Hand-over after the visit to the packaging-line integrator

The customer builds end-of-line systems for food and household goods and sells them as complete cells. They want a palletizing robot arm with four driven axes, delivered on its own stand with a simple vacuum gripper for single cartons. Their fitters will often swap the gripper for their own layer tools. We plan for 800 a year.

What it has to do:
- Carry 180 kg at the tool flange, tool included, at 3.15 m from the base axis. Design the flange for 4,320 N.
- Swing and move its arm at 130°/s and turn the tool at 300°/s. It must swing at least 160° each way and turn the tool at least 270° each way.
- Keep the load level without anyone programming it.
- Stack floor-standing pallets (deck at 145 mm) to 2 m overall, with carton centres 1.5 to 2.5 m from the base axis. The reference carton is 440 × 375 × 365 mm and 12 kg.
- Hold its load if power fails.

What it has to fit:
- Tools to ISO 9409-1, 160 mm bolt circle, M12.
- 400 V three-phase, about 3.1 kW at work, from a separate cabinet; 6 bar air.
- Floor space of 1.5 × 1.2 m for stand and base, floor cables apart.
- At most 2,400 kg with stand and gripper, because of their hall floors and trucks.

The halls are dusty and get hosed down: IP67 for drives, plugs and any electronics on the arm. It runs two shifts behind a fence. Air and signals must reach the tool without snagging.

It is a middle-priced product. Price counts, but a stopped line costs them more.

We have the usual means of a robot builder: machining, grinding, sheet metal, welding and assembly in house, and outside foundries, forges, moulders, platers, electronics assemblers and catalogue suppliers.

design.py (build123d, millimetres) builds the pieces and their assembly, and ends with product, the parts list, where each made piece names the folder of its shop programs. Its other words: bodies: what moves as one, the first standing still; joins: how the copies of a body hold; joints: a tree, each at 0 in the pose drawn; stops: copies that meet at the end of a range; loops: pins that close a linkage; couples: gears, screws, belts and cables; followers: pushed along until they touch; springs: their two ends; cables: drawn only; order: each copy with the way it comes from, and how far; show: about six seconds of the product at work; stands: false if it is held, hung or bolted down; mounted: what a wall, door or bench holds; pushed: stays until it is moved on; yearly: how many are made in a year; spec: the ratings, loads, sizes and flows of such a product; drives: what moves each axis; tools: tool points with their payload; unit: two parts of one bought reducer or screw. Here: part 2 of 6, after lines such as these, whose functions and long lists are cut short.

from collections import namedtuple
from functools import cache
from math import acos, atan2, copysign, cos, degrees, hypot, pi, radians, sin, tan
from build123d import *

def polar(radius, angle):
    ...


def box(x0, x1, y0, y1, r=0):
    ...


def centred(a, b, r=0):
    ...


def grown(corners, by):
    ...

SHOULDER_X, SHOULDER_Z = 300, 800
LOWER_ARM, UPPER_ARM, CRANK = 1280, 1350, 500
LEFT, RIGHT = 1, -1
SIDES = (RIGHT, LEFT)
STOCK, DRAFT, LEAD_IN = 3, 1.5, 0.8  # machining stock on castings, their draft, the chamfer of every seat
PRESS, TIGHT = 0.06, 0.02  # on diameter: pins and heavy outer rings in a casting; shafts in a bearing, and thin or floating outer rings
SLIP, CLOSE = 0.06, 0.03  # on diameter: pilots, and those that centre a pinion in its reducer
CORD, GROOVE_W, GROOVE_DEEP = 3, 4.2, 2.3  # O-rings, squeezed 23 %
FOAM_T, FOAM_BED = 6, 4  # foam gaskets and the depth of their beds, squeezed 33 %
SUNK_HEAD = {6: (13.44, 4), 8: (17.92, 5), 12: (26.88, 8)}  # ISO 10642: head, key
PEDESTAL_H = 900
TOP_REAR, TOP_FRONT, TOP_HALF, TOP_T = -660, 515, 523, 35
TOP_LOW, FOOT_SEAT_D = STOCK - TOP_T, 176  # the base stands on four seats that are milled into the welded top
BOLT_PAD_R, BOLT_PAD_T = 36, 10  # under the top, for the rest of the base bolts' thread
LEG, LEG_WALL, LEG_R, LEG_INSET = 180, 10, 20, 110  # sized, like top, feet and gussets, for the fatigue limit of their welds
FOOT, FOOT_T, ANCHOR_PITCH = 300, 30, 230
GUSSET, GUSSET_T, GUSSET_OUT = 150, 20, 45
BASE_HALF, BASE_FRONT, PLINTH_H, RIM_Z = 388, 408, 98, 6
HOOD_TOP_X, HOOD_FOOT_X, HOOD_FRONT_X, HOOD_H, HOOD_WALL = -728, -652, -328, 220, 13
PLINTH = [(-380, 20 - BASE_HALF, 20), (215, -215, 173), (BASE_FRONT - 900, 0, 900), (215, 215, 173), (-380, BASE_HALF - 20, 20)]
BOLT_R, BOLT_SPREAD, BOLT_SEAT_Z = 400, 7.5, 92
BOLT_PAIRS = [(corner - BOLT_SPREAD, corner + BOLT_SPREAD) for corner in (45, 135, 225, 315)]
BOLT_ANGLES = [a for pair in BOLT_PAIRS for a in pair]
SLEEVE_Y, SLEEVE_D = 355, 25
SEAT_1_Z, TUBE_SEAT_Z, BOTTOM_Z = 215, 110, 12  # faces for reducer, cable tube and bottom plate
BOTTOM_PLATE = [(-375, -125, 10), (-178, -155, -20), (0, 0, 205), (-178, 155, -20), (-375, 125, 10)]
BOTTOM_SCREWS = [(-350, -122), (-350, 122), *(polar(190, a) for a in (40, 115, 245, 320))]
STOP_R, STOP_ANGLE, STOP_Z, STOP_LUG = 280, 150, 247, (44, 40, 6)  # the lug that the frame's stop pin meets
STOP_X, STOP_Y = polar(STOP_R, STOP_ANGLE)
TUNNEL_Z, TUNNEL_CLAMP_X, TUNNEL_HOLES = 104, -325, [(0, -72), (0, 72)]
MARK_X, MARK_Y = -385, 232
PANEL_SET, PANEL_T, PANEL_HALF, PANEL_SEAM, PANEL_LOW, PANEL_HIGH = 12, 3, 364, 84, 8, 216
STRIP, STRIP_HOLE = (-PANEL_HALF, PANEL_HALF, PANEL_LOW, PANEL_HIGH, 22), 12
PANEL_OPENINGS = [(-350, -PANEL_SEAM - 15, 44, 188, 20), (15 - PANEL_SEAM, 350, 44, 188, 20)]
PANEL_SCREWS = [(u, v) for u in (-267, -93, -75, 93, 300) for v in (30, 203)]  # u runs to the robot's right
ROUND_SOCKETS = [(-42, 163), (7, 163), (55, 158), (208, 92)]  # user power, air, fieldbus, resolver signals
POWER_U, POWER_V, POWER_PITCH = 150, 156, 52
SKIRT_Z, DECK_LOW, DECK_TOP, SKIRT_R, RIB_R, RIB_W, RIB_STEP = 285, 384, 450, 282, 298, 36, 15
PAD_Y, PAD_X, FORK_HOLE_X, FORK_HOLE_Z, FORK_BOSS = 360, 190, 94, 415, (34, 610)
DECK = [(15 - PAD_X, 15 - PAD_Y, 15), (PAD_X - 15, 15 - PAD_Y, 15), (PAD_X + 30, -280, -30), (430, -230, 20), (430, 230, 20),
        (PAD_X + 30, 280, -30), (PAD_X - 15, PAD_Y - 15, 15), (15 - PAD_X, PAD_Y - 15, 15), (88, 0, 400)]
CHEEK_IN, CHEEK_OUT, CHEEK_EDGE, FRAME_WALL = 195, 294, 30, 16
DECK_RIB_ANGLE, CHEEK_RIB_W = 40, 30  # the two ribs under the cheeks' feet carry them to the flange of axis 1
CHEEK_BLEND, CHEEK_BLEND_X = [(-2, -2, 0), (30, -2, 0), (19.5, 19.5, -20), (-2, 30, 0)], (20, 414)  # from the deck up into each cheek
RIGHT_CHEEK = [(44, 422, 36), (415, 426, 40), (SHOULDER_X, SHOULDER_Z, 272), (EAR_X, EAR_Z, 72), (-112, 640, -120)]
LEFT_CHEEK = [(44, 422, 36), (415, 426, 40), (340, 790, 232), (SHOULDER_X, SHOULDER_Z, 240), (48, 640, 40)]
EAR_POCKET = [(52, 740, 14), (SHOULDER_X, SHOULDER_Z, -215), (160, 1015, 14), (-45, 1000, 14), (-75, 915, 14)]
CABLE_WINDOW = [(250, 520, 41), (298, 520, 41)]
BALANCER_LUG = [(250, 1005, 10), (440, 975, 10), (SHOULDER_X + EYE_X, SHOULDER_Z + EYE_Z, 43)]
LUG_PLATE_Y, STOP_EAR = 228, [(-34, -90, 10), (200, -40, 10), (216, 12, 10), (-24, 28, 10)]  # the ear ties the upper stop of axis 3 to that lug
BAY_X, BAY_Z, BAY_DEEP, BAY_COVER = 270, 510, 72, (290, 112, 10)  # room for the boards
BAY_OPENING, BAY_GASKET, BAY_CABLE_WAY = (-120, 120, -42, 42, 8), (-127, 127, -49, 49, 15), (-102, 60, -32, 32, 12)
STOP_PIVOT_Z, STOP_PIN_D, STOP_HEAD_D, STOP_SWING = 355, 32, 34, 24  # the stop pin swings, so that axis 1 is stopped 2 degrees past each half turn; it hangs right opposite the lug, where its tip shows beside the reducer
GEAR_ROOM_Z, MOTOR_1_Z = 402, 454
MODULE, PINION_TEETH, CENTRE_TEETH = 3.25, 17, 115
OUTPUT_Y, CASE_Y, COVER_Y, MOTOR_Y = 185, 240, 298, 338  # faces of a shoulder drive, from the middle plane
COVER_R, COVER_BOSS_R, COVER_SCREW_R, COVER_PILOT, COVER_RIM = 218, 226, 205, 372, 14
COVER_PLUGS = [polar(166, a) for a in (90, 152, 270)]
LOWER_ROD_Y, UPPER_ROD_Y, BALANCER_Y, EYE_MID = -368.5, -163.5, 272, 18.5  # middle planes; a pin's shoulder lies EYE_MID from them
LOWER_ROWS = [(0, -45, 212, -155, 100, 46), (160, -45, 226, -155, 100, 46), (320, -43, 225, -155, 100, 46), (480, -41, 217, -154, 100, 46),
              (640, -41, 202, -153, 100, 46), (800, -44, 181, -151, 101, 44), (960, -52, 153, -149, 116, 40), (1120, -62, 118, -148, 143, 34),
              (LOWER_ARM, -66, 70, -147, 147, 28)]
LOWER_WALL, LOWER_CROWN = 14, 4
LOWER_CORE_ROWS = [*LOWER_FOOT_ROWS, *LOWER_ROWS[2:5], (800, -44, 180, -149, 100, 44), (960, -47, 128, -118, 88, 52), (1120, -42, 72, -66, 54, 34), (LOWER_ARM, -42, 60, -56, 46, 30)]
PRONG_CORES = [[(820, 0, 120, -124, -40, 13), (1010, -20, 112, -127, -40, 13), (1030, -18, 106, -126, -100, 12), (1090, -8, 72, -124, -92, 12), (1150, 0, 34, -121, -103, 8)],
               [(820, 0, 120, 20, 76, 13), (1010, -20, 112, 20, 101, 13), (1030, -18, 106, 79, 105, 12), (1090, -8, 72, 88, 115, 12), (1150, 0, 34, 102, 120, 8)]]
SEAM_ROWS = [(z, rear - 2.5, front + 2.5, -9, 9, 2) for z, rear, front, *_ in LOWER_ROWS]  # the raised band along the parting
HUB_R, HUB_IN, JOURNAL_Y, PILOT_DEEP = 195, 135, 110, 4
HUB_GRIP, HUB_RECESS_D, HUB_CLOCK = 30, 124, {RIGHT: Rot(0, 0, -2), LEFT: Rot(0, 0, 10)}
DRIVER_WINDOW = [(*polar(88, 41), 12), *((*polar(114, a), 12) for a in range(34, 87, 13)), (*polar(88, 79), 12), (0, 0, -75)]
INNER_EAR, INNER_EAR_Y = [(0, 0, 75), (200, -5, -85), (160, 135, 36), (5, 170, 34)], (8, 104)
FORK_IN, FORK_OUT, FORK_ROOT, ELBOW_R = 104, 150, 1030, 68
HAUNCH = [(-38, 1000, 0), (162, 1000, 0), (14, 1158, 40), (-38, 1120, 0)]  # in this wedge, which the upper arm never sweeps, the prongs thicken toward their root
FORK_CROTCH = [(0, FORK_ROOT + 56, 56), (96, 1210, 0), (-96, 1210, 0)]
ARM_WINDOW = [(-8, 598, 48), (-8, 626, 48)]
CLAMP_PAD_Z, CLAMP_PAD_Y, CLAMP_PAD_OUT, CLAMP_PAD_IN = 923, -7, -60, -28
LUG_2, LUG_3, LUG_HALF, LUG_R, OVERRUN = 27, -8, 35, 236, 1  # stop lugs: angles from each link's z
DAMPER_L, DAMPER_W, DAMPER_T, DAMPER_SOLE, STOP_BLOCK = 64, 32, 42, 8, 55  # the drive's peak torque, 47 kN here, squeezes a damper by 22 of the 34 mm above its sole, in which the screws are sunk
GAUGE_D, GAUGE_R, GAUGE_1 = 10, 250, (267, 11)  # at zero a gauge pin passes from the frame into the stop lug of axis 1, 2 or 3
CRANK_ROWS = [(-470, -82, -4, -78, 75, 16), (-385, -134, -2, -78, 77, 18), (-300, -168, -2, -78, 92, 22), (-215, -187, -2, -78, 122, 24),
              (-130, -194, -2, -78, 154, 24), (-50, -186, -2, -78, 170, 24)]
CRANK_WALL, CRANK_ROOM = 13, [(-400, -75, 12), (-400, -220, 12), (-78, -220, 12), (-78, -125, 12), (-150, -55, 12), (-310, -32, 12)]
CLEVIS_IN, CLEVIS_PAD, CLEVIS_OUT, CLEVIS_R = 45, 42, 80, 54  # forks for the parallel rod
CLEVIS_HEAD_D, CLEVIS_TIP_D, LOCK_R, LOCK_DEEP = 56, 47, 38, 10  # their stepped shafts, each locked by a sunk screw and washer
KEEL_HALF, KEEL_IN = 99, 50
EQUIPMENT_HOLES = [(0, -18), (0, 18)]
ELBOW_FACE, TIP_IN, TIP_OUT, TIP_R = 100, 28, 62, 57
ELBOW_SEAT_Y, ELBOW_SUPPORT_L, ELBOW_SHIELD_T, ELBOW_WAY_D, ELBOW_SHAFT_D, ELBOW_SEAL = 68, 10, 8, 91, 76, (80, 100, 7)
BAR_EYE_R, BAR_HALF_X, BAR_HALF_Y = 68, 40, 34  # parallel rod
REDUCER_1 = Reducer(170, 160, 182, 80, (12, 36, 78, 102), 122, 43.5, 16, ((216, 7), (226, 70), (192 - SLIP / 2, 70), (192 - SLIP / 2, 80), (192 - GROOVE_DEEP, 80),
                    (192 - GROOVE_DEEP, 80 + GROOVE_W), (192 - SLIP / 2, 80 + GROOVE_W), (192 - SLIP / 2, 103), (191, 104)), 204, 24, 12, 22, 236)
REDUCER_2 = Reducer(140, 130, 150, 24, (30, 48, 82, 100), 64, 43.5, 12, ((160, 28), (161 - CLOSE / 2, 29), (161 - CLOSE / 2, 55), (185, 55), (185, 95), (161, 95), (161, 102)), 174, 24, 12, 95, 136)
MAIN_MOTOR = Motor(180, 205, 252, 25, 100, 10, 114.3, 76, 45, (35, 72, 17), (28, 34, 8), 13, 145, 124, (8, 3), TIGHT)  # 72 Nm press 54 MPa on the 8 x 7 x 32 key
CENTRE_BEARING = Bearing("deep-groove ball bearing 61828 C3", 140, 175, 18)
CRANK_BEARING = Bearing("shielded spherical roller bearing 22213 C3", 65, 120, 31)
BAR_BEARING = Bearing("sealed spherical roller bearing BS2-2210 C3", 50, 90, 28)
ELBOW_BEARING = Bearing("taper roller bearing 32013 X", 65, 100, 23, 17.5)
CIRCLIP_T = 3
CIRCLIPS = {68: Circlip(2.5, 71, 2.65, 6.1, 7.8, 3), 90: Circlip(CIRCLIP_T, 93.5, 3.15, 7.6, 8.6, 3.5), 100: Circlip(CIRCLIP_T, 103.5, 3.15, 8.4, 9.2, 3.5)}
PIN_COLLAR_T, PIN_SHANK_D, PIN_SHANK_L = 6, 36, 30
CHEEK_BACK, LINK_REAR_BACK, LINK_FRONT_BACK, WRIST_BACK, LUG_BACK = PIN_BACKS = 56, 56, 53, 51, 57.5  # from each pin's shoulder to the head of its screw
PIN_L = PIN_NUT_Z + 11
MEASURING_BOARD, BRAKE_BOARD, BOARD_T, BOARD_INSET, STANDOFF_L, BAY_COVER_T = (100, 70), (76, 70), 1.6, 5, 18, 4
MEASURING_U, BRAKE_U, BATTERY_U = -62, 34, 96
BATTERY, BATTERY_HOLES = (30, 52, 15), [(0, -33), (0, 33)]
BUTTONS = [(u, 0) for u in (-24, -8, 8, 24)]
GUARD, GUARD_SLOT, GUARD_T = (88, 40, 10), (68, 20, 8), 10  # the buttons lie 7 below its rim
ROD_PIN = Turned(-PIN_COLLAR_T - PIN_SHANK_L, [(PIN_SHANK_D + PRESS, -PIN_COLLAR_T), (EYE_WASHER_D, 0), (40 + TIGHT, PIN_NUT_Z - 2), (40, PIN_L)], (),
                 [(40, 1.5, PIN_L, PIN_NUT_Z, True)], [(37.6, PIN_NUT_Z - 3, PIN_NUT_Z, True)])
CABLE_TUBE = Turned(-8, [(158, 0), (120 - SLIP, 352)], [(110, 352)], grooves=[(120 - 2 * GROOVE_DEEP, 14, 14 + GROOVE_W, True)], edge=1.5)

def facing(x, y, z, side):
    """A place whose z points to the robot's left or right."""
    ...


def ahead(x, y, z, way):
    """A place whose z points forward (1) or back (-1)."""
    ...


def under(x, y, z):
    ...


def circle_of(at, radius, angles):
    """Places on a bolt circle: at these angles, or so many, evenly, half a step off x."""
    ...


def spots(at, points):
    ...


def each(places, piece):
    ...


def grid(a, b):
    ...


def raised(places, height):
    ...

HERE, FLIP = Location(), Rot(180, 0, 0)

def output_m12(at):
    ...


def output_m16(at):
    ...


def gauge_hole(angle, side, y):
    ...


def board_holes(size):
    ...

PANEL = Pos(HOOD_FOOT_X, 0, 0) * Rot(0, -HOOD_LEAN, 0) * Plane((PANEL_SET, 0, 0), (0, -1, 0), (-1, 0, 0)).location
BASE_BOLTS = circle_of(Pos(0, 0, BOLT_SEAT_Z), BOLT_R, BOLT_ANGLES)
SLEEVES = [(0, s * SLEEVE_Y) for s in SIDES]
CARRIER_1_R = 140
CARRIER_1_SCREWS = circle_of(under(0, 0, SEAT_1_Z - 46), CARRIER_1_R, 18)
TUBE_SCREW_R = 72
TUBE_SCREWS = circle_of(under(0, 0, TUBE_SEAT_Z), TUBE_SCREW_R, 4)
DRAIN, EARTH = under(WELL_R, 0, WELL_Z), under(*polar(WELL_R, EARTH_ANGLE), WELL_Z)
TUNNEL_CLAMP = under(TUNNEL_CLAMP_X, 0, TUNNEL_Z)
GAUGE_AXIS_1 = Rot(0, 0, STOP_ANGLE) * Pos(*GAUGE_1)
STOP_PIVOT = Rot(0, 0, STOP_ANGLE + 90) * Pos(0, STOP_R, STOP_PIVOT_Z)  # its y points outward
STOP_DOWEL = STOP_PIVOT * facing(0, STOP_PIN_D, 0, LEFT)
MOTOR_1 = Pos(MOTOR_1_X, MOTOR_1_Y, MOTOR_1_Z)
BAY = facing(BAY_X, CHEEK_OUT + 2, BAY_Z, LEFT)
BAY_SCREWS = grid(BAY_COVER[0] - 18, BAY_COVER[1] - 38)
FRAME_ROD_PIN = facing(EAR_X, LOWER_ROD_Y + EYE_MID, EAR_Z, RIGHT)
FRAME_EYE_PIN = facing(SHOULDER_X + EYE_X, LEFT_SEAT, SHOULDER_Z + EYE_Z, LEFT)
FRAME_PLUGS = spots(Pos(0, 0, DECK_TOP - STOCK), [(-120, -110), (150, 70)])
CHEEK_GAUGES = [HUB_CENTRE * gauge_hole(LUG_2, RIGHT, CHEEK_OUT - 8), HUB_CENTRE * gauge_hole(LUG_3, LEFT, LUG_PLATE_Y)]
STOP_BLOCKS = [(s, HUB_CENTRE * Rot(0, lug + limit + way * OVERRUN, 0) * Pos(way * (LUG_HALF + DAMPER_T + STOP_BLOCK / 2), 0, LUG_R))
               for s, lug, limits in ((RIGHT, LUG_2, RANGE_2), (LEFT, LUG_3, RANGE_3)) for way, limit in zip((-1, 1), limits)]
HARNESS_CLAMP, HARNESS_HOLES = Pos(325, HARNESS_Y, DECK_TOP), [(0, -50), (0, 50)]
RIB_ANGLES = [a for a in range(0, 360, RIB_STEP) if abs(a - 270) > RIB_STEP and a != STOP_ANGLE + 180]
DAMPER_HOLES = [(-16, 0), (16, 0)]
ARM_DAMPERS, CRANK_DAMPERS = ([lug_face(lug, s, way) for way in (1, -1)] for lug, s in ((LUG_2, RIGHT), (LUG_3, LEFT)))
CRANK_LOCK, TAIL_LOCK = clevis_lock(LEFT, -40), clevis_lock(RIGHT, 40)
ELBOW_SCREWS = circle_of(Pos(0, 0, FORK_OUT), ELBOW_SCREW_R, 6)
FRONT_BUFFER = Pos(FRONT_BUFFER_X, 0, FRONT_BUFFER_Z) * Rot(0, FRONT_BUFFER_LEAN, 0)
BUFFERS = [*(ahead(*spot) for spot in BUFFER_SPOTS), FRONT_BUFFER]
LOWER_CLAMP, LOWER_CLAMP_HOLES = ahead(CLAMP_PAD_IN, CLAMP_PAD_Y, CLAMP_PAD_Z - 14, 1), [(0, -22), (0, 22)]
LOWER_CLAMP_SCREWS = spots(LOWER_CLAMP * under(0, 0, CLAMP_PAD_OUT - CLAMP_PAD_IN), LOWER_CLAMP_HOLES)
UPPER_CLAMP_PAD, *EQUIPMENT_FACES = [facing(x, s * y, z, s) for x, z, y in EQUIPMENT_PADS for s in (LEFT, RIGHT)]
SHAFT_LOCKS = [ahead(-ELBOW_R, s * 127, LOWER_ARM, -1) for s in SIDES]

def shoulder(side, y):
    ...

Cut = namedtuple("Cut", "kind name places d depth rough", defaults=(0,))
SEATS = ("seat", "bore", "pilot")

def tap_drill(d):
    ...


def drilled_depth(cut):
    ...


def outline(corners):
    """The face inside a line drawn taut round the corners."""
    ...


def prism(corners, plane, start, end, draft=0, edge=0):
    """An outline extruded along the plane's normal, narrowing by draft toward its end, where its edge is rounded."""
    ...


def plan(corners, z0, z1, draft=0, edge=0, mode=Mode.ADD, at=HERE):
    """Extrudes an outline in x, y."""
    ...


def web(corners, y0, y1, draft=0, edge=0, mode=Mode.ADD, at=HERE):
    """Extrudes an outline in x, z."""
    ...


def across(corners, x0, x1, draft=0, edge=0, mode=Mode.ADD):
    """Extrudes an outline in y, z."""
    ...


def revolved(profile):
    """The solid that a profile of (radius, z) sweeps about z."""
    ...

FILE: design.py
def spun(profile, places=(HERE,), mode=Mode.ADD):
    add(each(places, revolved(profile)), mode=mode)


def boss(at, d, z0, z1, draft=0, edge=0):
    """A round boss that is d across at z1."""
    with BuildPart() as part:
        spun([(0, z0), (d / 2 + abs(z1 - z0) * tan(radians(draft)), z0), (d / 2, z1), (0, z1)])
        if edge:
            fillet(part.edges().filter_by(GeomType.CIRCLE).sort_by(Axis.Z)[-1 if z1 > z0 else 0], edge)
    add(at * part.part)


def blended_boss(d, blend, foot):
    """A boss with its machining stock above z = 0, which flares into a wall at z = foot."""
    with BuildPart() as part:
        spun([(0, foot - 10), (d / 2 + blend + 3.5, foot - 10), (d / 2 + blend + 3, foot), (d / 2 + 2, foot), (d / 2, STOCK), (0, STOCK)])
        fillet(part.edges().filter_by(GeomType.CIRCLE).group_by(Axis.Z)[1].sort_by(SortBy.RADIUS)[0], blend)
    return part.part


def hollow(places, d, z0, z1):
    spun([(0, z0), (d / 2, z0), (d / 2, z1), (0, z1)], places, Mode.SUBTRACT)


def ring(bore, outside, z0, z1, mode=Mode.ADD):
    spun([(bore / 2, z0), (outside / 2, z0), (outside / 2, z1), (bore / 2, z1)], mode=mode)


def hexagon(flats, z0, z1, mode=Mode.ADD):
    plan([(*polar(flats / 2 / cos(pi / 6), 60 * k), 0) for k in range(6)], z0, z1, mode=mode)


def machine(cuts):
    """Takes faces, seats and holes out of the piece."""
    rooms = []
    for cut in cuts:
        if cut.kind == "pad":
            rooms += each(cut.places, prism(centred(*cut.d), Plane.XY, 0, cut.depth))
            continue
        r, low = cut.d / 2, -cut.depth
        if cut.kind == "face":
            profile = [(0, 0), (r, 0), (r, cut.depth), (0, cut.depth)]
        elif cut.kind == "cone":
            profile = [(0, low), (r, low), (r + cut.depth * tan(radians(30)), 0), (0, 0)]
        elif cut.kind in SEATS:
            profile = [(0, low), (r, low), (r, -LEAD_IN), (r + LEAD_IN, 0), (0, 0)]
        elif cut.kind == "groove":
            profile = [(0, low), (r, low), (r, -cut.rough), (0, -cut.rough)]
        elif cut.kind == "spigot":
            profile = [(r, low), (cut.rough / 2, low), (cut.rough / 2, 0), (r - LEAD_IN, 0), (r, -LEAD_IN)]
        elif cut.kind == "track":
            profile = [(cut.rough / 2, low), (r, low), (r, 0), (cut.rough / 2, 0)]
        elif cut.kind == "countersunk":
            profile = [(0, low), (r, low), (r, r - cut.rough / 2), (cut.rough / 2, 0), (0, 0)]
        elif cut.kind in ("sink", "counterbore"):
            profile = [(0, low), (r, low), (r, 0), (0, 0)]
        else:
            core, end = {"tap": tap_drill(cut.d) / 2 if cut.kind == "tap" else 0, "ream": r, "drill": r}[cut.kind], -drilled_depth(cut)
            profile = [(0, end - core / tan(radians(59))), (core, end), (core, low), (r, low), (r, 0), (0, 0)]
        rooms += each(cut.places, revolved(profile))
    add(rooms, mode=Mode.SUBTRACT)


def cored(cuts):
    """The cored holes of a casting, which leave stock in its seats."""
    cores = [(cut.places, cut.d / 2 - STOCK, STOCK - cut.depth) for cut in cuts if cut.kind in SEATS and cut.rough]
    add([core for places, r, low in cores for core in each(places, revolved([(0, low), (r, low), (r, STOCK + 1), (0, STOCK + 1)]))], mode=Mode.SUBTRACT)


def stepped(start, steps, edge, outside):
    """The line (radius, z) along steps of a turned piece, with a chamfer on each edge that stands out."""
    sign, line = (1 if outside else -1), []
    for k, (d, end) in enumerate(steps):
        begin = steps[k - 1][1] if k else start
        proud = [d > 0 and (j in (-1, len(steps)) or sign * (d - steps[j][0]) > 3 * edge) for j in (k - 1, k + 1)]
        line += [(d / 2 - sign * edge, begin), (d / 2, begin + edge)] if proud[0] else [(d / 2, begin)]
        line += [(d / 2, end - edge), (d / 2 - sign * edge, end)] if proud[1] else [(d / 2, end)]
    return line


def turn(piece):
    """Revolves a turned piece and cuts its grooves."""
    inside = piece.inside or [(0, piece.outside[-1][1])]
    spun(stepped(piece.start, piece.outside, piece.edge, True) + stepped(piece.start, inside, piece.edge, False)[::-1])
    for d, z0, z1, outside in piece.grooves:
        ring(*((d, d + 8) if outside else (0, d)), z0, z1, Mode.SUBTRACT)


def girder(rows, crown, along_z=False, wall=0):
    """Lofts an arm through its rows, less wall. Two of its faces rise by the angle crown to a ridge on the parting, y = 0."""
    sections = []
    for at, low, high, right, left, r in rows:
        lean = lambda y: (abs(y) - r) * tan(radians(crown))
        corners = [(right + r, low + r + lean(right), r - wall), (0, low + wall, 0), (left - r, low + r + lean(left), r - wall),
                   (left - r, high - r - lean(left), r - wall), (0, high - wall, 0), (right + r, high - r - lean(right), r - wall)]
        sections.append((Plane((0, 0, at), (0, 1, 0), (0, 0, -1)) if along_z else Plane.YZ.offset(at)) * outline(corners))
    with BuildPart() as part:
        loft(sections)
    return part.part


def fold_start(fold):
    x, y, direction = fold.start
    return Pos(x, y) * Rot(0, 0, direction)


def bend_axis(sheet, fold):
    """The height of a bend's axis over the sheet's underside."""
    return sheet.thick + sheet.radius if fold.angle > 0 else -sheet.radius


def panel_places(sheet):
    places = [HERE]
    for fold in sheet.folds:
        z = bend_axis(sheet, fold)
        places.append(places[-1] * fold_start(fold) * Pos(0, 0, z) * Rot(0, -fold.angle, 0) * Pos(0, 0, -z))
    return places


def bend(sheet, fold):
    with BuildPart() as part:
        with BuildSketch(Plane.YZ):
            Rectangle(fold.wide, sheet.thick, align=(Align.CENTER, Align.MIN))
        revolve(axis=Axis((0, 0, bend_axis(sheet, fold)), (0, -copysign(1, fold.angle), 0)), revolution_arc=abs(fold.angle))
    return part.part


def bent_sheet(sheet):
    places = panel_places(sheet)
    with BuildPart() as part:
        plan(sheet.corners, 0, sheet.thick)
        for fold, before, at in zip(sheet.folds, places, places[1:]):
            add(before * fold_start(fold) * bend(sheet, fold))
            plan(fold.corners, 0, sheet.thick, at=at)
        for panel, at in zip((sheet, *sheet.folds), places):
            for x, y, d in panel.holes:
                hollow([at * Pos(x, y)], d, -1, sheet.thick + 1)
    return part.part


def gear_face(teeth, backlash=0.3):
    """Involute teeth of 20 degrees; one tooth lies on +x."""
    pitch = MODULE * teeth / 2
    base, tip, root = pitch * cos(radians(20)), pitch + MODULE, pitch - 1.25 * MODULE
    involute = lambda r: tan(acos(base / r)) - acos(base / r)
    half = lambda r: degrees((pi * MODULE / 2 - backlash) / (2 * pitch) + involute(pitch) - involute(max(r, base)))
    flank = [max(base, root), pitch, tip]
    with BuildSketch() as sketch:
        with BuildLine():
            for k in range(teeth):
                a = 360 * k / teeth
                for s in (-1, 1):
                    ThreePointArc(*[polar(r, a + s * half(r)) for r in flank])
                    if root < base:
                        Line(polar(root, a + s * half(root)), polar(base, a + s * half(base)))
                Line(polar(tip, a - half(tip)), polar(tip, a + half(tip)))
                Line(polar(root, a + half(root)), polar(root, a + 360 / teeth - half(root)))
        make_face()
    return sketch.face()


def pin_seat(at, back, boss_d=80):
    face = raised([at], -PIN_COLLAR_T)
    return [Cut("face", "pin boss", face, boss_d + 6, STOCK), Cut("seat", "pin seat", face, PIN_SHANK_D, PIN_SHANK_L + 1.5),
            Cut("countersunk", "pin screw", [at * under(0, 0, -back)], 13.5, back + ROD_PIN.start, SUNK_HEAD[12][0])]


def circlip_groove(places, bore, depth):
    """DIN 472; the circlip begins so deep under each place."""
    clip = CIRCLIPS[bore]
    return Cut("groove", "circlip groove", places, clip.groove, depth + clip.slot, depth)


def grease_cuts(end):
    """From the nipple in a pin's end to the middle of its needle bearing"""
    deep = PIN_L - EYE_MID
    return [Cut("tap", "grease nipple", [Pos(0, 0, end)], 6, 8), Cut("drill", "grease way", [Pos(0, 0, end)], 4, deep + 3), Cut("drill", "grease outlet", [ahead(21, 0, end - deep, 1)], 3, 21)]


def clevis_cuts(side, lock):
    ears, ear = [facing(-CRANK, s * CLEVIS_OUT, 0, s) for s in SIDES], CLEVIS_OUT - CLEVIS_PAD
    return [Cut("face", "clevis ear", ears, 96, STOCK, 39), Cut("groove", "clevis inner face", ears, 74, ear + STOCK, ear),
            *(Cut("bore", "clevis shaft seat", [facing(-CRANK, side * y, 0, side)], d, ear + 7, d - 2 * STOCK) for d, y in ((CLEVIS_HEAD_D, CLEVIS_OUT), (CLEVIS_TIP_D, -CLEVIS_PAD))),
            Cut("sink", "lock washer", raised([lock], LOCK_DEEP + STOCK), 32, LOCK_DEEP + STOCK), Cut("tap", "lock screw", [lock], 10, 16)]


def clevis_bosses():
    for s in SIDES:
        boss(facing(-CRANK, 0, 0, s), 84, 60, CLEVIS_OUT + STOCK, 5)
        boss(facing(-CRANK, 0, 0, s), 72, 60, CLEVIS_PAD - STOCK)


def hub_cuts(side, lug_angle):
    at = facing(0, side * OUTPUT_Y, 0, side)
    rim, flange = raised([at], PILOT_DEEP), at * HUB_CLOCK[side]
    screws = ((output_m12(flange), 13.5, 20), (output_m16(flange), 17.5, 26))
    return [Cut("face", "hub rim", rim, 324, STOCK, 274), Cut("pilot", "reducer pilot", rim, 2 * REDUCER_2.hub, PILOT_DEEP, HUB_RECESS_D - 4),
            *(Cut("drill", "reducer screws", places, d, OUTPUT_Y - HUB_IN + 1) for places, d, _ in screws),
            *(Cut("counterbore", "reducer screws", [p * under(0, 0, HUB_IN - OUTPUT_Y) for p in places], d, OUTPUT_Y - HUB_IN - HUB_GRIP, hole) for places, hole, d in screws),
            Cut("ream", "zero gauge", [gauge_hole(lug_angle, side, 190)], GAUGE_D, 10)]


def hub(side, lug_angle):
    """The disc that a shoulder reducer turns, with its stop lug."""
    at = facing(0, 0, 0, side)
    boss(at, 2 * HUB_R, HUB_IN, OUTPUT_Y, DRAFT, 10)
    boss(at, 316, OUTPUT_Y - 1, OUTPUT_Y + PILOT_DEEP + STOCK, 10)
    hollow([at], HUB_RECESS_D, OUTPUT_Y - 16, OUTPUT_Y + 10)
    web(box(-LUG_HALF, LUG_HALF, 170, LUG_R + DAMPER_L / 2 + 2, 6), side * 140, side * 190, edge=4, at=Rot(0, lug_angle, 0))


# ================================================================ pedestal
TOP_CUTS = [Cut("face", "seats of the feet", circle_of(HERE, BOLT_R, 4), FOOT_SEAT_D, STOCK), Cut("tap", "base bolts", circle_of(HERE, BOLT_R, BOLT_ANGLES), 24, TOP_T + 4),
            Cut("ream", "guide sleeves", spots(Pos(0, 0, STOCK), SLEEVES), SLEEVE_D, TOP_T + 2)]
LEG_SPOTS = [(x, s * (TOP_HALF - LEG_INSET)) for x in (TOP_REAR + LEG_INSET, TOP_FRONT - LEG_INSET) for s in SIDES]
BOLT_PAD_HOLES = [(0, s * polar(BOLT_R, BOLT_SPREAD)[1]) for s in SIDES]
BOLT_PAD_CUTS = [Cut("tap", "base bolts", spots(HERE, BOLT_PAD_HOLES), 24, BOLT_PAD_T + 7)]
BOLT_PADS = [Rot(0, 0, sum(pair) / 2) * Pos(polar(BOLT_R, BOLT_SPREAD)[0], 0, TOP_LOW) for pair in BOLT_PAIRS]
LEG_L = PEDESTAL_H + TOP_LOW - FOOT_T
GUSSET_PLACES = [Pos(x + dx, y + dy, TOP_LOW) * Rot(0, 0, turned) * Pos(LEG / 2, 0) * Rot(90, 0, 0) for x, y in LEG_SPOTS
                 for dx, dy, turned in ((copysign(GUSSET_OUT, x), 0, copysign(90, -y)), (0, copysign(GUSSET_OUT, y), 90 + copysign(90, x)))]


def pedestal_top_blank():
    with BuildPart() as part:
        plan(box(TOP_REAR, TOP_FRONT, -TOP_HALF, TOP_HALF, 12), TOP_LOW, STOCK)
        plan(grown(BOTTOM_PLATE, 12), TOP_LOW, STOCK, mode=Mode.SUBTRACT)  # the bottom plate comes out through here
    return part.part


def make_pedestal_top():
    with BuildPart() as part:
        add(pedestal_top_blank())
        machine(TOP_CUTS)
    return part.part


def bolt_pad_blank():
    return prism([(*hole, BOLT_PAD_R) for hole in BOLT_PAD_HOLES], Plane.XY, -BOLT_PAD_T, 0)


def make_bolt_pad():
    with BuildPart() as part:
        add(bolt_pad_blank())
        machine(BOLT_PAD_CUTS)
    return part.part


def make_pedestal_leg():
    with BuildPart() as part:
        with BuildSketch():
            RectangleRounded(LEG, LEG, LEG_R)
            RectangleRounded(LEG - 2 * LEG_WALL, LEG - 2 * LEG_WALL, LEG_R - LEG_WALL, mode=Mode.SUBTRACT)
        extrude(amount=LEG_L)
    return part.part


def make_pedestal_foot():
    with BuildPart() as part:
        with BuildSketch():
            RectangleRounded(FOOT, FOOT, 15)
            with Locations((0, 0), *grid(ANCHOR_PITCH, ANCHOR_PITCH)):  # the leg's vent, and holes for M20 floor anchors
                Circle(11, mode=Mode.SUBTRACT)
        extrude(amount=FOOT_T)
    return part.part


def make_gusset():
    with BuildPart() as part:
        with BuildSketch():
            Polygon((0, 0), (0, -GUSSET), (10, -GUSSET), (GUSSET, -10), (GUSSET, 0), align=None)
        extrude(amount=GUSSET_T / 2, both=True)
    return part.part


# ================================================================ base
BASE_CUTS = [
    Cut("face", "feet", circle_of(FLIP, BOLT_R, 4), 204, STOCK),
    Cut("face", "tube flange seat", [under(0, 0, TUBE_SEAT_Z)], 176, STOCK, 114),
    Cut("sink", "reducer screws", raised(CARRIER_1_SCREWS, STOCK), 26, STOCK),
    Cut("cone", "cable tube mouth", [under(0, 0, TUBE_SEAT_Z)], 120, 4),
    Cut("tap", "cable tube", TUBE_SCREWS, 6, 14),
    Cut("face", "drain and earth seats", [DRAIN, EARTH], 34, 8),
    Cut("tap", "oil drain", [DRAIN], 20, 22),
    Cut("tap", "earth screw", [EARTH], 6, 13),
    Cut("tap", "cable clamp", spots(TUNNEL_CLAMP, TUNNEL_HOLES), 8, 16),
    Cut("tap", "bottom plate", [under(x, y, BOTTOM_Z) for x, y in BOTTOM_SCREWS], 6, 13),
    Cut("ream", "guide sleeves", spots(under(0, 0, RIM_Z), SLEEVES), SLEEVE_D, 18),
    Cut("face", "neck", [Pos(0, 0, SEAT_1_Z + PILOT_DEEP)], 382, STOCK, 334),
    Cut("pilot", "reducer pilot", [Pos(0, 0, SEAT_1_Z + PILOT_DEEP)], 2 * REDUCER_1.hub, PILOT_DEEP, 216),
    Cut("seat", "cable tube", [Pos(0, 0, 140)], 120, 37, 114),
    Cut("drill", "reducer screws", circle_of(Pos(0, 0, SEAT_1_Z), CARRIER_1_R, 18), 17.5, 48),
    Cut("sink", "bolt seats", raised(BASE_BOLTS, 4), 50, 4),
    Cut("drill", "base bolts", BASE_BOLTS, 25, BOLT_SEAT_Z + 1),
    Cut("face", "stop lug", [Pos(STOP_X, STOP_Y, STOP_Z)], 62, STOCK),
    Cut("ream", "calibration pin", [Pos(MARK_X, MARK_Y, HOOD_H)], 12, 16),
    Cut("ream", "zero gauge", [GAUGE_AXIS_1 * Pos(0, 0, STOP_Z)], GAUGE_D, 12),
    Cut("tap", "connector plates", spots(PANEL, PANEL_SCREWS), 6, 13),
]


def base_hollow():
    """The room under the base's skin, less its ribs, bosses and inner walls"""
    with BuildPart() as part:
        plan(box(HOOD_TOP_X, HOOD_FRONT_X - HOOD_WALL, HOOD_WALL - BASE_HALF, BASE_HALF - HOOD_WALL, 30), -5, HOOD_H - HOOD_WALL, 1, 20)
        plan(centred(1000, 800), -24, 300, mode=Mode.SUBTRACT, at=PANEL)
        plan(grown(PLINTH, -HOOD_WALL - 1), -5, PLINTH_H - HOOD_WALL, DRAFT)
        spun([(200, 70), (362, 70), (362, PLINTH_H - 13), (226, 122), (200, 122)])
        for pair in BOLT_PAIRS:
            plan([(*polar(BOLT_R, a), 29) for a in pair], -6, PLINTH_H, mode=Mode.SUBTRACT)
            plan([(*polar(BOLT_R, a), 57) for a in pair], BOLT_SEAT_Z - 14, HOOD_H, mode=Mode.SUBTRACT)
        for a in (0, 45, 90, 135):
            plan(box(-380 if a else 0, 400, -7, 7), -6, 130, mode=Mode.SUBTRACT, at=Rot(0, 0, a))
        hollow(spots(HERE, SLEEVES), 48, -6, 130)
        hollow([HERE], 406, -6, 130)
        plan(box(-372, 0, -131, 131), -6, 130, mode=Mode.SUBTRACT)
    return part.part


@cache
def base_casting():
    with BuildPart() as hood:
        plan(box(HOOD_TOP_X - 60, HOOD_FRONT_X, -BASE_HALF - 1, BASE_HALF + 1, 44), RIM_Z, HOOD_H, 1, 34)
        plan(centred(1000, 800), PANEL_SET, 300, mode=Mode.SUBTRACT, at=PANEL)  # the rear leans out over the plugs
    with BuildPart() as part:
        plan(PLINTH, RIM_Z, PLINTH_H, DRAFT, 10)
        spun([(0, 90), (372, 90), (372, PLINTH_H + 1), (232, 137), (224, 168), (218, 174), (194, 176), (188, 183), (186, SEAT_1_Z + PILOT_DEEP + STOCK), (0, SEAT_1_Z + PILOT_DEEP + STOCK)])
        add(hood.part)
        across([(-136, 90, 0), (136, 90, 0), (111, 126, 24), (-111, 126, 24)], HOOD_FRONT_X - 40, -170)  # cable tunnel
        add(prism([(215, 90, 0), (396, 90, 0), (394, 104, 0), (215, 146, 0)], Plane.XZ, -10, 10) & prism(box(200, 410, -8, 8), Plane.XY, 89, 150, 2))  # front rib
        plan(grown(centred(*STOP_LUG), (STOP_Z - 100) * tan(radians(8))), 100, STOP_Z + STOCK, 8, at=Pos(STOP_X, STOP_Y) * Rot(0, 0, STOP_ANGLE))
        add(Rot(0, 0, STOP_ANGLE) * prism([(-72, 100, 0), (72, 100, 0), (18, STOP_Z - 36, 0), (-18, STOP_Z - 36, 0)], Plane.YZ, STOP_R - 7, STOP_R + 7))  # the lug's gussets
        spun([(0, 95), (26, 95), (16, 178), (0, 182)], [Pos(STOP_X, STOP_Y)], Mode.SUBTRACT)
        for pair in BOLT_PAIRS:
            plan([(*polar(BOLT_R, a), 26) for a in pair], RIM_Z + 1, -STOCK, 5)  # foot
            plan([(*polar(BOLT_R, a), 46) for a in pair], HOOD_H + 1, BOLT_SEAT_Z + STOCK, 3, 6, Mode.SUBTRACT)
        add(base_hollow(), mode=Mode.SUBTRACT)
        plan(box(-PANEL_HALF - 4, PANEL_HALF + 4, -40, PANEL_HIGH + 2, 22), -FOAM_BED, 40, mode=Mode.SUBTRACT, at=PANEL)
        spun([(0, -FOAM_BED - 1), (5.7, -FOAM_BED - 1), (5.5, 0), (0, 0)], spots(PANEL, PANEL_SCREWS))  # the plates are screwed down on these bosses
        for opening in PANEL_OPENINGS:
            plan(box(*opening), -60, 1, mode=Mode.SUBTRACT, at=PANEL)
        plan(grown(BOTTOM_PLATE, 5), -5, BOTTOM_Z, mode=Mode.SUBTRACT)
        across(box(-112, 112, -30, TUNNEL_Z, 20), -420, -100, mode=Mode.SUBTRACT)
        spun([(0, 0), (180, 0), (178, 104), (184, 130), (180, 156), (170, 166), (126, 166), (123, 162), (121, 120), (115, 114), (88, 114), (85, TUBE_SEAT_Z - STOCK), (0, TUBE_SEAT_Z - STOCK)], mode=Mode.SUBTRACT)
        spun([(0, 140), (100, 140), (108, 148), (110, 230), (0, 230)], mode=Mode.SUBTRACT)
        cored(BASE_CUTS)
    return part.part


def make_base():
    with BuildPart() as part:
        add(base_casting())
        machine(BASE_CUTS)
    return part.part


def make_bottom_plate():
    with BuildPart() as part:
        plan(BOTTOM_PLATE, 0, PANEL_T)
        hollow(spots(HERE, BOTTOM_SCREWS), 6.6, 0, PANEL_T)
    return part.part


def make_sealing_strip():
    with BuildPart() as part:
        plan(box(*STRIP), 0, FOAM_T)
        for opening in PANEL_OPENINGS:
            plan(box(*opening), 0, FOAM_T, mode=Mode.SUBTRACT)
        hollow(spots(HERE, PANEL_SCREWS), STRIP_HOLE, 0, FOAM_T)
    return part.part


POWER_SCREWS = spots(Pos(POWER_U, POWER_V), grid(POWER_PITCH, POWER_PITCH))


def make_connector_plate():
    with BuildPart() as part:
        plan([(0.5 - PANEL_SEAM, PANEL_LOW, 0), *box(0, PANEL_HALF, PANEL_LOW, PANEL_HIGH, 22)[1:3], (0.5 - PANEL_SEAM, PANEL_HIGH, 0)], 0, PANEL_T)
        hollow(spots(HERE, PANEL_SCREWS[4:]), 6.6, 0, PANEL_T)
        hollow(spots(HERE, ROUND_SOCKETS), 22.4, 0, PANEL_T)  # M22 x 1.5 bulkhead fittings
        plan(centred(40, 40, 4), 0, PANEL_T, mode=Mode.SUBTRACT, at=Pos(POWER_U, POWER_V))
        hollow(POWER_SCREWS, 4.5, 0, PANEL_T)
    return part.part


def make_blank_plate():
    with BuildPart() as part:
        low, _, _, high = box(-PANEL_HALF, 0, PANEL_LOW, PANEL_HIGH, 22)
        plan([low, (-0.5 - PANEL_SEAM, PANEL_LOW, 0), (-0.5 - PANEL_SEAM, PANEL_HIGH, 0), high], 0, PANEL_T)
        hollow(spots(HERE, PANEL_SCREWS[:4]), 6.6, 0, PANEL_T)
    return part.part


TUBE_CUTS = [Cut("drill", "flange screws", circle_of(under(0, 0, CABLE_TUBE.start), TUBE_SCREW_R, 4), 6.6, 9)]


def make_cable_tube():
    with BuildPart() as part:
        turn(CABLE_TUBE)
        machine(TUBE_CUTS)
    return part.part

# ================================================================ frame
FRAME_CUTS = [
    Cut("face", "axis 1 flange", [under(0, 0, SKIRT_Z)], 455, STOCK, 378),
    Cut("pilot", "axis 1 pilot", [under(0, 0, SKIRT_Z)], 384, 42, 378),
    Cut("tap", "axis 1 reducer", circle_of(under(0, 0, SKIRT_Z), REDUCER_1.bolt_r, 24), 12, 26),
    Cut("pilot", "centre gear bearing", [under(0, 0, GEAR_ROOM_Z)], CENTRE_BEARING.outside + CLOSE, CENTRE_BEARING.wide, 144),  # the outer ring stands still under its load, and slides in
    Cut("face", "motor pad", [MOTOR_1], 218, STOCK, 108),
    Cut("seat", "motor pilot", [MOTOR_1], MAIN_MOTOR.pilot, 12, 100),
    Cut("tap", "axis 1 motor", circle_of(MOTOR_1, MAIN_MOTOR.bolt_r, 4), 10, 18),
    Cut("seat", "tube seal", [Pos(0, 0, DECK_TOP)], 150, 12, 126),
    Cut("sink", "plug seats", raised(FRAME_PLUGS, STOCK), 30, STOCK),
    Cut("tap", "oil plugs", FRAME_PLUGS, 20, 49),
    Cut("tap", "harness clamp", spots(HARNESS_CLAMP, HARNESS_HOLES), 8, 16),
    Cut("face", "cover face", [shoulder(s, COVER_Y) for s in SIDES], 2 * COVER_BOSS_R + 3, STOCK, 366),
    Cut("pilot", "cover pilot", [shoulder(s, COVER_Y) for s in SIDES], COVER_PILOT, COVER_Y - CASE_Y, 316),
    Cut("pilot", "reducer pilot", [shoulder(s, CASE_Y) for s in SIDES], 322, CASE_Y - CHEEK_IN + 4, 316),
    Cut("tap", "reducer screws", [p for s in SIDES for p in circle_of(shoulder(s, CASE_Y), REDUCER_2.bolt_r, 24)], 12, 24),
    Cut("tap", "cover screws", [p for s in SIDES for p in circle_of(shoulder(s, COVER_Y), COVER_SCREW_R, 16)], 8, 24),
    *pin_seat(FRAME_ROD_PIN, CHEEK_BACK, 76), *pin_seat(FRAME_EYE_PIN, LUG_BACK, 76),
    Cut("pad", "bay face", [BAY], (BAY_COVER[0] + 8, BAY_COVER[1] + 6, 12), STOCK, BAY_OPENING[3] - BAY_OPENING[2]),
    Cut("pad", "gasket bed", raised([BAY], -FOAM_BED), (2 * BAY_GASKET[1] + 2, 2 * BAY_GASKET[3] + 2, BAY_GASKET[4] + 1), FOAM_BED, BAY_OPENING[3] - BAY_OPENING[2]),
    Cut("tap", "bay cover", spots(BAY, BAY_SCREWS), 6, 13),
    Cut("sink", "zero gauge", raised(CHEEK_GAUGES[:1], 8), 18, 8),
    *(Cut("ream", "zero gauge", [at], GAUGE_D, abs(at.position.Y) - CHEEK_IN + 1) for at in CHEEK_GAUGES),
    Cut("ream", "zero gauge", [GAUGE_AXIS_1 * under(0, 0, SKIRT_Z + 1)], GAUGE_D, 50),
    Cut("tap", "fork pockets", [facing(x, s * PAD_Y, FORK_HOLE_Z, s) for s in SIDES for x in (-FORK_HOLE_X, FORK_HOLE_X)], 16, 30),
    Cut("tap", "fork pockets", [facing(FORK_BOSS[0], s * COVER_Y, FORK_BOSS[1], s) for s in SIDES], 16, 30),
    Cut("ream", "stop pin dowel", [STOP_DOWEL], 12, 60),
    Cut("tap", "extra stops", [Rot(0, 0, a) * ahead(RIB_R, 0, SKIRT_Z + 32, 1) for a in RIB_ANGLES], 12, 20),
]


def deck_hollow():
    """The pockets under deck and skirt, less their ribs and bosses"""
    roof = DECK_TOP - 28
    with BuildPart() as part:
        plan(grown(DECK, -14), DECK_LOW - 1, roof)
        hollow([HERE], 2 * SKIRT_R + 10, SKIRT_Z, DECK_TOP)
        for s in SIDES:
            plan(box(-115, 115, *sorted((s * 260, s * PAD_Y))), SKIRT_Z, DECK_TOP, mode=Mode.SUBTRACT)
            plan(box(-24, 24, *sorted((s * 285, s * (PAD_Y - 14))), 8), SKIRT_Z if s == RIGHT else DECK_LOW - 1, roof)
        spun([(232, SKIRT_Z - 5), (262, SKIRT_Z - 5), (262, 335), (268, 350), (268, roof), (228, roof)])
        hollow([MOTOR_1], 130, -114, 0)
        hollow([GAUGE_AXIS_1], 24, SKIRT_Z - 5, DECK_TOP)
        for a in (0, DECK_RIB_ANGLE, -DECK_RIB_ANGLE):
            plan(centred(1000, FRAME_WALL), SKIRT_Z - 5, DECK_TOP, mode=Mode.SUBTRACT, at=Rot(0, 0, a))
        for s in SIDES:
            plan(box(0, 500, -CHEEK_RIB_W / 2, CHEEK_RIB_W / 2), SKIRT_Z - 5, DECK_TOP, mode=Mode.SUBTRACT, at=Rot(0, 0, s * DECK_RIB_ANGLE))
    return part.part


def cheek_hollow(side, cheek):
    """The room inside a cheek, round the reducer's seat"""
    with BuildPart() as part:
        web(grown(cheek, -FRAME_WALL), side * (CHEEK_IN + FRAME_WALL), side * (CHEEK_OUT - FRAME_WALL), 1, CHEEK_EDGE - FRAME_WALL)
        plan(centred(1400, 700), SKIRT_Z, DECK_TOP + 2, mode=Mode.SUBTRACT)
        spun([(0, 0), (200, 0), (200, 250), (218, 262), (218, COVER_Y), (0, COVER_Y)], [shoulder(side, 0)], Mode.SUBTRACT)
        hollow([facing(FORK_BOSS[0], 0, FORK_BOSS[1], side)], 44, 250, COVER_Y)
        across(box(-COVER_Y, COVER_Y, 820, 910), 480, 600, mode=Mode.SUBTRACT)
        hollow(*((spots(BAY, BAY_SCREWS), 18, -26) if side == LEFT else (CHEEK_GAUGES[:1], 22, -90)), 0)
    return part.part


@cache
def frame_casting():
    with BuildPart() as part:
        plan(DECK, DECK_LOW, DECK_TOP, edge=14)
        spun([(0, SKIRT_Z - STOCK), (226, SKIRT_Z - STOCK), (226.5, SKIRT_Z + 1), (SKIRT_R, SKIRT_Z + 1), (SKIRT_R + 3, DECK_LOW + 1), (0, DECK_LOW + 1)])
        rib = prism([(270, SKIRT_Z + 1, 0), (RIB_R, SKIRT_Z + 1, 0), (RIB_R - 14, 350, 14), (270, 372, 0)], Plane.XZ, -RIB_W / 2, RIB_W / 2)
        add([Rot(0, 0, a) * rib for a in RIB_ANGLES])
        plan(box(-38, 38, -PAD_Y + 1, -265, 6), DECK_LOW + 1, SKIRT_Z + 1)  # calibration block
        boss(MOTOR_1, 216, -8, STOCK, DRAFT)
        for s, cheek in ((RIGHT, RIGHT_CHEEK), (LEFT, LEFT_CHEEK)):
            web(cheek, s * CHEEK_IN, s * CHEEK_OUT, 1, CHEEK_EDGE)
            add(Pos(0, s * CHEEK_IN, DECK_TOP) * Rot(45 + 45 * s, 0, 0) * prism(CHEEK_BLEND, Plane.YZ, *CHEEK_BLEND_X))
            boss(shoulder(s, 0), 2 * COVER_BOSS_R, 255, COVER_Y + STOCK, 2)
            boss(facing(FORK_BOSS[0], 0, FORK_BOSS[1], s), 44, 255, COVER_Y, 3, 4)
            for x in (-150, 150):
                boss(facing(SHOULDER_X + x, 0, SHOULDER_Z - 180, s), 38, 270, COVER_Y - 1, 5, 2)
            across(box(s * 250 - 30, s * 250 + 30, 835, 895, 14), 590, 540, 8, 4, Mode.SUBTRACT)  # cast recess in the cheek's nose
        add(FRAME_ROD_PIN * Pos(0, 0, -PIN_COLLAR_T) * blended_boss(76, 16, CHEEK_OUT + LOWER_ROD_Y + EYE_MID + PIN_COLLAR_T - 5))
        web(BALANCER_LUG, CHEEK_IN + 1, LUG_PLATE_Y - 1, 1, 6)
        web(STOP_EAR, CHEEK_IN + 0.5, LUG_PLATE_Y, 1, 6, at=STOP_BLOCKS[2][1])
        boss(FRAME_EYE_PIN, 75, -40, STOCK - PIN_COLLAR_T, 2)
        web(EAR_POCKET, 1 - CHEEK_IN, -262, 3, 8, Mode.SUBTRACT)
        for s, at in STOP_BLOCKS:
            web(centred(STOP_BLOCK, DAMPER_L, 6), s * (CHEEK_IN + FRAME_WALL + 5), s * 159, edge=4, at=at)
        web(box(45, 400, 470, 575, 30), 1 - CHEEK_IN, -258, 3, 10, Mode.SUBTRACT)
        web(grown(CABLE_WINDOW, 10), 4 - CHEEK_OUT, -CHEEK_OUT - 3, 20)  # the window's bead
        web(CABLE_WINDOW, -CHEEK_OUT - 4, -250, mode=Mode.SUBTRACT)
        plan(grown(centred(*BAY_COVER), 2), -20, STOCK, 3, at=BAY)
        plan(box(*BAY_OPENING), STOCK + 1, -BAY_DEEP, 1, 4, Mode.SUBTRACT, BAY)
        plan(box(*BAY_CABLE_WAY), -110, -60, mode=Mode.SUBTRACT, at=BAY)
        # gear room of axis 1
        spun([(0, SKIRT_Z + 38), (196, SKIRT_Z + 38), (196, GEAR_ROOM_Z - 4), (192, GEAR_ROOM_Z), (76, GEAR_ROOM_Z), (76, 426), (65, 426), (65, 460), (0, 460)], mode=Mode.SUBTRACT)
        spun([(0, -100), (38, -100), (38, -54), (52, -40), (52, 10), (0, 10)], [MOTOR_1], Mode.SUBTRACT)
        add([deck_hollow(), cheek_hollow(RIGHT, RIGHT_CHEEK), cheek_hollow(LEFT, LEFT_CHEEK)], mode=Mode.SUBTRACT)
        web(box(-12, 12, -74, 50, 4), -CHEEK_IN - 1, FRAME_WALL - CHEEK_OUT - 2, at=STOP_BLOCKS[0][1])  # rib behind the upper stop of axis 2
        spun([(0, -160), (18, -160), (17, -80), (28, -80), (24, -CHEEK_BACK), (0, -CHEEK_BACK)], [FRAME_ROD_PIN], Mode.SUBTRACT)  # the way to the pin's screw
        rim = SKIRT_Z + 1 - STOP_PIVOT_Z  # the stop pin's pocket, whose rim ends its swing
        mouth = STOP_PIN_D / 2 / cos(radians(STOP_SWING)) - rim * tan(radians(STOP_SWING))
        plan(box(-66, 66, -STOP_PIN_D - 4, STOP_PIN_D, 8), rim, 41, at=STOP_PIVOT)
        web([(-mouth, rim - 1, 0), (mouth, rim - 1, 0), (mouth, rim, 0), (0, 0, 27), (-mouth, rim, 0)], -STOP_PIN_D / 2 - 2, STOP_PIN_D / 2 + 2, mode=Mode.SUBTRACT, at=STOP_PIVOT)
        cored(FRAME_CUTS)
    return part.part


def make_frame():
    with BuildPart() as part:
        add(frame_casting())
        machine(FRAME_CUTS)
    return part.part


COVER_H, PLUG_H = MOTOR_Y - COVER_Y, 28
COVER_CUTS = [
    Cut("face", "motor face", [Pos(0, 0, COVER_H)], 262, STOCK, 108),
    Cut("pilot", "motor pilot", [Pos(0, 0, COVER_H)], MAIN_MOTOR.pilot, 36, 108),
    Cut("tap", "motor screws", circle_of(Pos(0, 0, COVER_H), MAIN_MOTOR.bolt_r, 4), 10, 18),
    Cut("sink", "screw seats", circle_of(Pos(0, 0, COVER_RIM + 8), COVER_SCREW_R, 16), 18, 8),
    Cut("drill", "cover screws", circle_of(Pos(0, 0, COVER_RIM), COVER_SCREW_R, 16), 9, COVER_RIM + STOCK + 1),
    Cut("sink", "plug seats", spots(Pos(0, 0, PLUG_H + 6), COVER_PLUGS), 30, 6),
    Cut("tap", "oil plugs", spots(Pos(0, 0, PLUG_H), COVER_PLUGS), 20, 26),
    Cut("spigot", "joint face and spigot", [under(0, 0, -5)], COVER_PILOT - CLOSE, 5, 2 * COVER_R + 4),
    Cut("track", "O-ring groove", [FLIP], 387, GROOVE_DEEP, 387 - 2 * GROOVE_W),
]


@cache
def reducer_cover_casting():
    with BuildPart() as part:
        spun([(179, -5), (188.5, -5), (189, -STOCK), (COVER_R, -STOCK), (COVER_R - 1, 15), (COVER_R - 4, 18), (196, 19), (134, 34), (129, 37), (128, COVER_H + STOCK),
              (0, COVER_H + STOCK), (0, 10), (112, 10), (122, 18), (136, 18), (177.5, 7)])
        for at in spots(HERE, COVER_PLUGS):
            boss(at, 36, 18, PLUG_H + STOCK, 8)
        cored(COVER_CUTS)
    return part.part


def make_reducer_cover():
    with BuildPart() as part:
        add(reducer_cover_casting())
        machine(COVER_CUTS)
    return part.part


STANDOFFS = [(u + x, y) for u, size in ((MEASURING_U, MEASURING_BOARD), (BRAKE_U, BRAKE_BOARD)) for x, y in board_holes(size)] + [(BATTERY_U, v) for _, v in BATTERY_HOLES]


def make_bay_gasket():
    with BuildPart() as part:
        plan(box(*BAY_GASKET), 0, FOAM_T)
        plan(box(*BAY_OPENING), 0, FOAM_T, mode=Mode.SUBTRACT)
    return part.part


BAY_COVER_CUTS = [Cut("ream", "standoffs", spots(Pos(0, 0, BAY_COVER_T), STANDOFFS), 4.2, BAY_COVER_T + 1)]


def bay_cover_blank():
    with BuildPart() as part:
        plan(centred(*BAY_COVER), 0, BAY_COVER_T)
        hollow(spots(HERE, BAY_SCREWS), 6.6, 0, BAY_COVER_T)
        hollow(spots(Pos(BRAKE_U, 0), BUTTONS), 8, 0, BAY_COVER_T)
    return part.part


def make_bay_cover():
    with BuildPart() as part:
        add(bay_cover_blank())
        machine(BAY_COVER_CUTS)
    return part.part


def make_button_guard():
    with BuildPart() as part:
        plan(centred(*GUARD), 0, GUARD_T)
        plan(centred(*GUARD_SLOT), 0, GUARD_T, mode=Mode.SUBTRACT)
    return part.part


def board(size):
    with BuildPart() as part:
        with BuildSketch():
            Rectangle(*size)
            with Locations(*board_holes(size)):
                Circle(1.6, mode=Mode.SUBTRACT)
        extrude(amount=BOARD_T)
    return part.part


def make_measuring_board():
    return board(MEASURING_BOARD)


def make_brake_board():
    return board(BRAKE_BOARD)


# ================================================================ lower arm, crank, parallel rod
LOWER_CUTS = [
    *hub_cuts(RIGHT, LUG_2),
    Cut("face", "inner ear", [facing(0, INNER_EAR_Y[1], 0, LEFT)], 166, STOCK, 114),
    Cut("pilot", "crank bearings", [facing(0, INNER_EAR_Y[1], 0, LEFT)], CRANK_BEARING.outside - TIGHT, 97, 114),  # they float here: the two reducers place arm and crank
    Cut("face", "elbow ear", [facing(0, s * FORK_OUT, LOWER_ARM, s) for s in SIDES], 140, STOCK, ELBOW_SHAFT_D - 2 * STOCK),
    Cut("bore", "elbow shaft seats", [facing(0, -FORK_OUT, LOWER_ARM, RIGHT)], ELBOW_SHAFT_D, 2 * FORK_OUT + 7, ELBOW_SHAFT_D - 2 * STOCK),
    Cut("tap", "shaft locks", SHAFT_LOCKS, 10, 34),
    Cut("tap", "shaft flanges", [facing(0, 0, LOWER_ARM, s) * p for s in SIDES for p in ELBOW_SCREWS], 10, 28),
    Cut("tap", "dampers", [p for at in ARM_DAMPERS for p in spots(at, DAMPER_HOLES)], 8, 20),
    Cut("tap", "buffers", BUFFERS, 6, 16),
    Cut("drill", "harness clamp", LOWER_CLAMP_SCREWS, 9, CLAMP_PAD_IN - CLAMP_PAD_OUT + 1),
    Cut("tap", "hose clamp pad", spots(ahead(CLAMP_PAD_OUT, CLAMP_PAD_Y, CLAMP_PAD_Z + 14, -1), LOWER_CLAMP_HOLES), 8, 12),
]


def fork_slot():
    with BuildPart() as part:
        across(box(-FORK_IN, FORK_IN, FORK_ROOT + 8, LOWER_ARM + 100, 55), -100, 300)
        web(HAUNCH, -FORK_OUT, FORK_OUT, mode=Mode.SUBTRACT)
        across(FORK_CROTCH, -100, 300)
    return part.part


def prong_core(rows):
    sections = [Plane.XY.offset(z) * outline(box(*sizes)) for z, *sizes in rows]
    with BuildPart() as part:
        loft(sections, ruled=True)
    return part.part


@cache
def lower_arm_casting():
    with BuildPart() as part:
        add(girder(LOWER_ROWS, LOWER_CROWN, True))
        add(girder(SEAM_ROWS, LOWER_CROWN, True))
        add(girder(LOWER_CORE_ROWS, LOWER_CROWN, True, LOWER_WALL), mode=Mode.SUBTRACT)
        add(fork_slot(), mode=Mode.SUBTRACT)
        across([(-HUB_IN - 3, -50, 0), (150, -50, 0), (150, 112, 0), (-48, 22, 90)], -100, 300, mode=Mode.SUBTRACT)  # arch for the harness
        hub(RIGHT, LUG_2)
        web(INNER_EAR, INNER_EAR_Y[0], INNER_EAR_Y[1] - 2, DRAFT, 10)
        web([(-22, 92, 14), (0, 0, -76), (76, 54, 14), (150, 136, 16), (8, 168, 16)], INNER_EAR_Y[0] - 1, 80, 2, mode=Mode.SUBTRACT)
        boss(facing(0, INNER_EAR_Y[1], 0, LEFT), 146, -13, STOCK, 5)
        plan(DRIVER_WINDOW, -INNER_EAR_Y[1], 0, mode=Mode.SUBTRACT, at=facing(0, 0, 0, RIGHT) * HUB_CLOCK[RIGHT])
        for s in SIDES:
            boss(facing(0, 0, LOWER_ARM, s), 2 * ELBOW_R - 3, FORK_IN - 0.5, FORK_OUT + STOCK, DRAFT, 8)
            across(box(*sorted((s * 54, s * 116)), 1020, 1120, 18), -38, -5)  # buffer lugs
        add([prong_core(rows) for rows in PRONG_CORES], mode=Mode.SUBTRACT)
        across(box(-24, 24, 985, 1080, 16), 80, 135)  # the front buffer's lug and its slanted seat
        plan(centred(50, 50), 0, 30, mode=Mode.SUBTRACT, at=FRONT_BUFFER)
        across(grown(ARM_WINDOW, 14), -30, -47, 10, 4)
        across(ARM_WINDOW, -60, -10, mode=Mode.SUBTRACT)
        across(box(CLAMP_PAD_Y - 36, CLAMP_PAD_Y + 36, CLAMP_PAD_Z - 28, CLAMP_PAD_Z + 28, 10), -40, CLAMP_PAD_OUT, 5, 3)
        plan(centred(26, 70, 8), -12, 0, 5, at=LOWER_CLAMP)
        cored(LOWER_CUTS)
    return part.part


def make_lower_arm():
    with BuildPart() as part:
        add(lower_arm_casting())
        machine(LOWER_CUTS)
    return part.part


CRANK_CUTS = [
    *hub_cuts(LEFT, LUG_3), *clevis_cuts(LEFT, CRANK_LOCK),
    Cut("pilot", "journal seat", [facing(0, OUTPUT_Y - 16, 0, LEFT)], 60, 66, 54),
    Cut("groove", "journal shoulder", [facing(0, OUTPUT_Y - 16, 0, LEFT)], 88, 62, 59),
    Cut("tap", "dampers", [p for at in CRANK_DAMPERS for p in spots(at, DAMPER_HOLES)], 8, 20),
]


@cache
def crank_casting():
    with BuildPart() as part:
        add(girder(CRANK_ROWS, 2))
        for s in SIDES:
            web([(-CRANK, 0, CLEVIS_R), (-455, -62, 28), (-405, -30, 26)], s * 30, s * (CLEVIS_OUT - 1), DRAFT, 6)
        web([(-600, -110, 0), (-455, -52, 28), (-330, 10, 0), (-330, 80, 0), (-600, 80, 0)], -CLEVIS_IN, CLEVIS_IN, mode=Mode.SUBTRACT)
        hollow([facing(-CRANK, 0, 0, LEFT)], 2 * BAR_EYE_R + 14, -CLEVIS_IN, CLEVIS_IN)
        web([(0, 0, 104), (-118, 30, 52)], -100, HUB_IN + 1, mode=Mode.SUBTRACT)  # room for the lower arm's inner ear
        add(girder(CRANK_ROWS, 2, wall=CRANK_WALL) & prism(CRANK_ROOM, Plane.XZ, -HUB_IN + 4, 100), mode=Mode.SUBTRACT)
        plan(box(-400, -190, -45, 45, 22), -220, -85, mode=Mode.SUBTRACT)  # open underneath
        hub(LEFT, LUG_3)
        boss(facing(0, 0, 0, LEFT), 82, HUB_IN + 1, JOURNAL_Y - STOCK, 35)
        clevis_bosses()
        cored(CRANK_CUTS)
    return part.part


def make_crank():
    with BuildPart() as part:
        add(crank_casting())
        machine(CRANK_CUTS)
    return part.part


BAR_FACE, BAR_CLIPS = BAR_HALF_Y + 2, (-BAR_BEARING.wide / 2 - CIRCLIP_T, BAR_BEARING.wide / 2)
BAR_EYES = [facing(0, BAR_FACE, z, LEFT) for z in (0, LOWER_ARM)]
BAR_CUTS = [Cut("bore", "bearing seats", BAR_EYES, BAR_BEARING.outside - PRESS, 2 * BAR_FACE + 4, 84), *(circlip_groove(BAR_EYES, BAR_BEARING.outside, BAR_FACE - y - CIRCLIP_T) for y in BAR_CLIPS)]


@cache
def parallel_rod_casting():
    waist = BAR_HALF_X + 60
    bar = [(0, 0, BAR_EYE_R), (waist, 90, -60), (waist, LOWER_ARM - 90, -60), (0, LOWER_ARM, BAR_EYE_R), (-waist, LOWER_ARM - 90, -60), (-waist, 90, -60)]
    with BuildPart() as part:
        for s in SIDES:
            web(bar, 0, s * BAR_HALF_Y, 2, 7)
            web([(0, 135, 24), (0, LOWER_ARM - 135, 24)], s * (BAR_HALF_Y + 1), s * 8, 12, 7, Mode.SUBTRACT)
            for z in (0, LOWER_ARM):
                boss(facing(0, 0, z, s), 112, 30, BAR_FACE, 10)
        cored(BAR_CUTS)
    return part.part


def make_parallel_rod():
    with BuildPart() as part:
        add(parallel_rod_casting())
        machine(BAR_CUTS)
    return part.part


# ================================================================ upper arm, link, levelling rods
ELBOW_EARS = [facing(0, s * ELBOW_FACE, 0, s) for s in SIDES]
UPPER_CUTS = [
    *clevis_cuts(RIGHT, TAIL_LOCK),
    Cut("face", "elbow ear", ELBOW_EARS, 126, STOCK, 94),
    Cut("pilot", "elbow bearing seats", ELBOW_EARS, ELBOW_BEARING.outside - TIGHT, ELBOW_FACE - ELBOW_SEAT_Y + ELBOW_SUPPORT_L, ELBOW_WAY_D - 2 * STOCK),
    Cut("drill", "way for shields and nuts", ELBOW_EARS, ELBOW_WAY_D, ELBOW_FACE - KEEL_IN + 2),
    Cut("face", "wrist ear", [facing(UPPER_ARM, s * TIP_OUT, 0, s) for s in SIDES], 118, STOCK, 36),
    Cut("bore", "wrist shaft seats", [facing(UPPER_ARM, -TIP_OUT, 0, RIGHT)], 42, 2 * TIP_OUT + 7, 36),
    Cut("tap", "equipment", [p for at in EQUIPMENT_FACES for p in spots(at, EQUIPMENT_HOLES)], 10, 20),
    Cut("drill", "harness clamp", spots(UPPER_CLAMP_PAD, EQUIPMENT_HOLES), 9, 19),
]
HUMP_WINDOW = Pos(-245, 0, 268) * Rot(0, -42, 0)
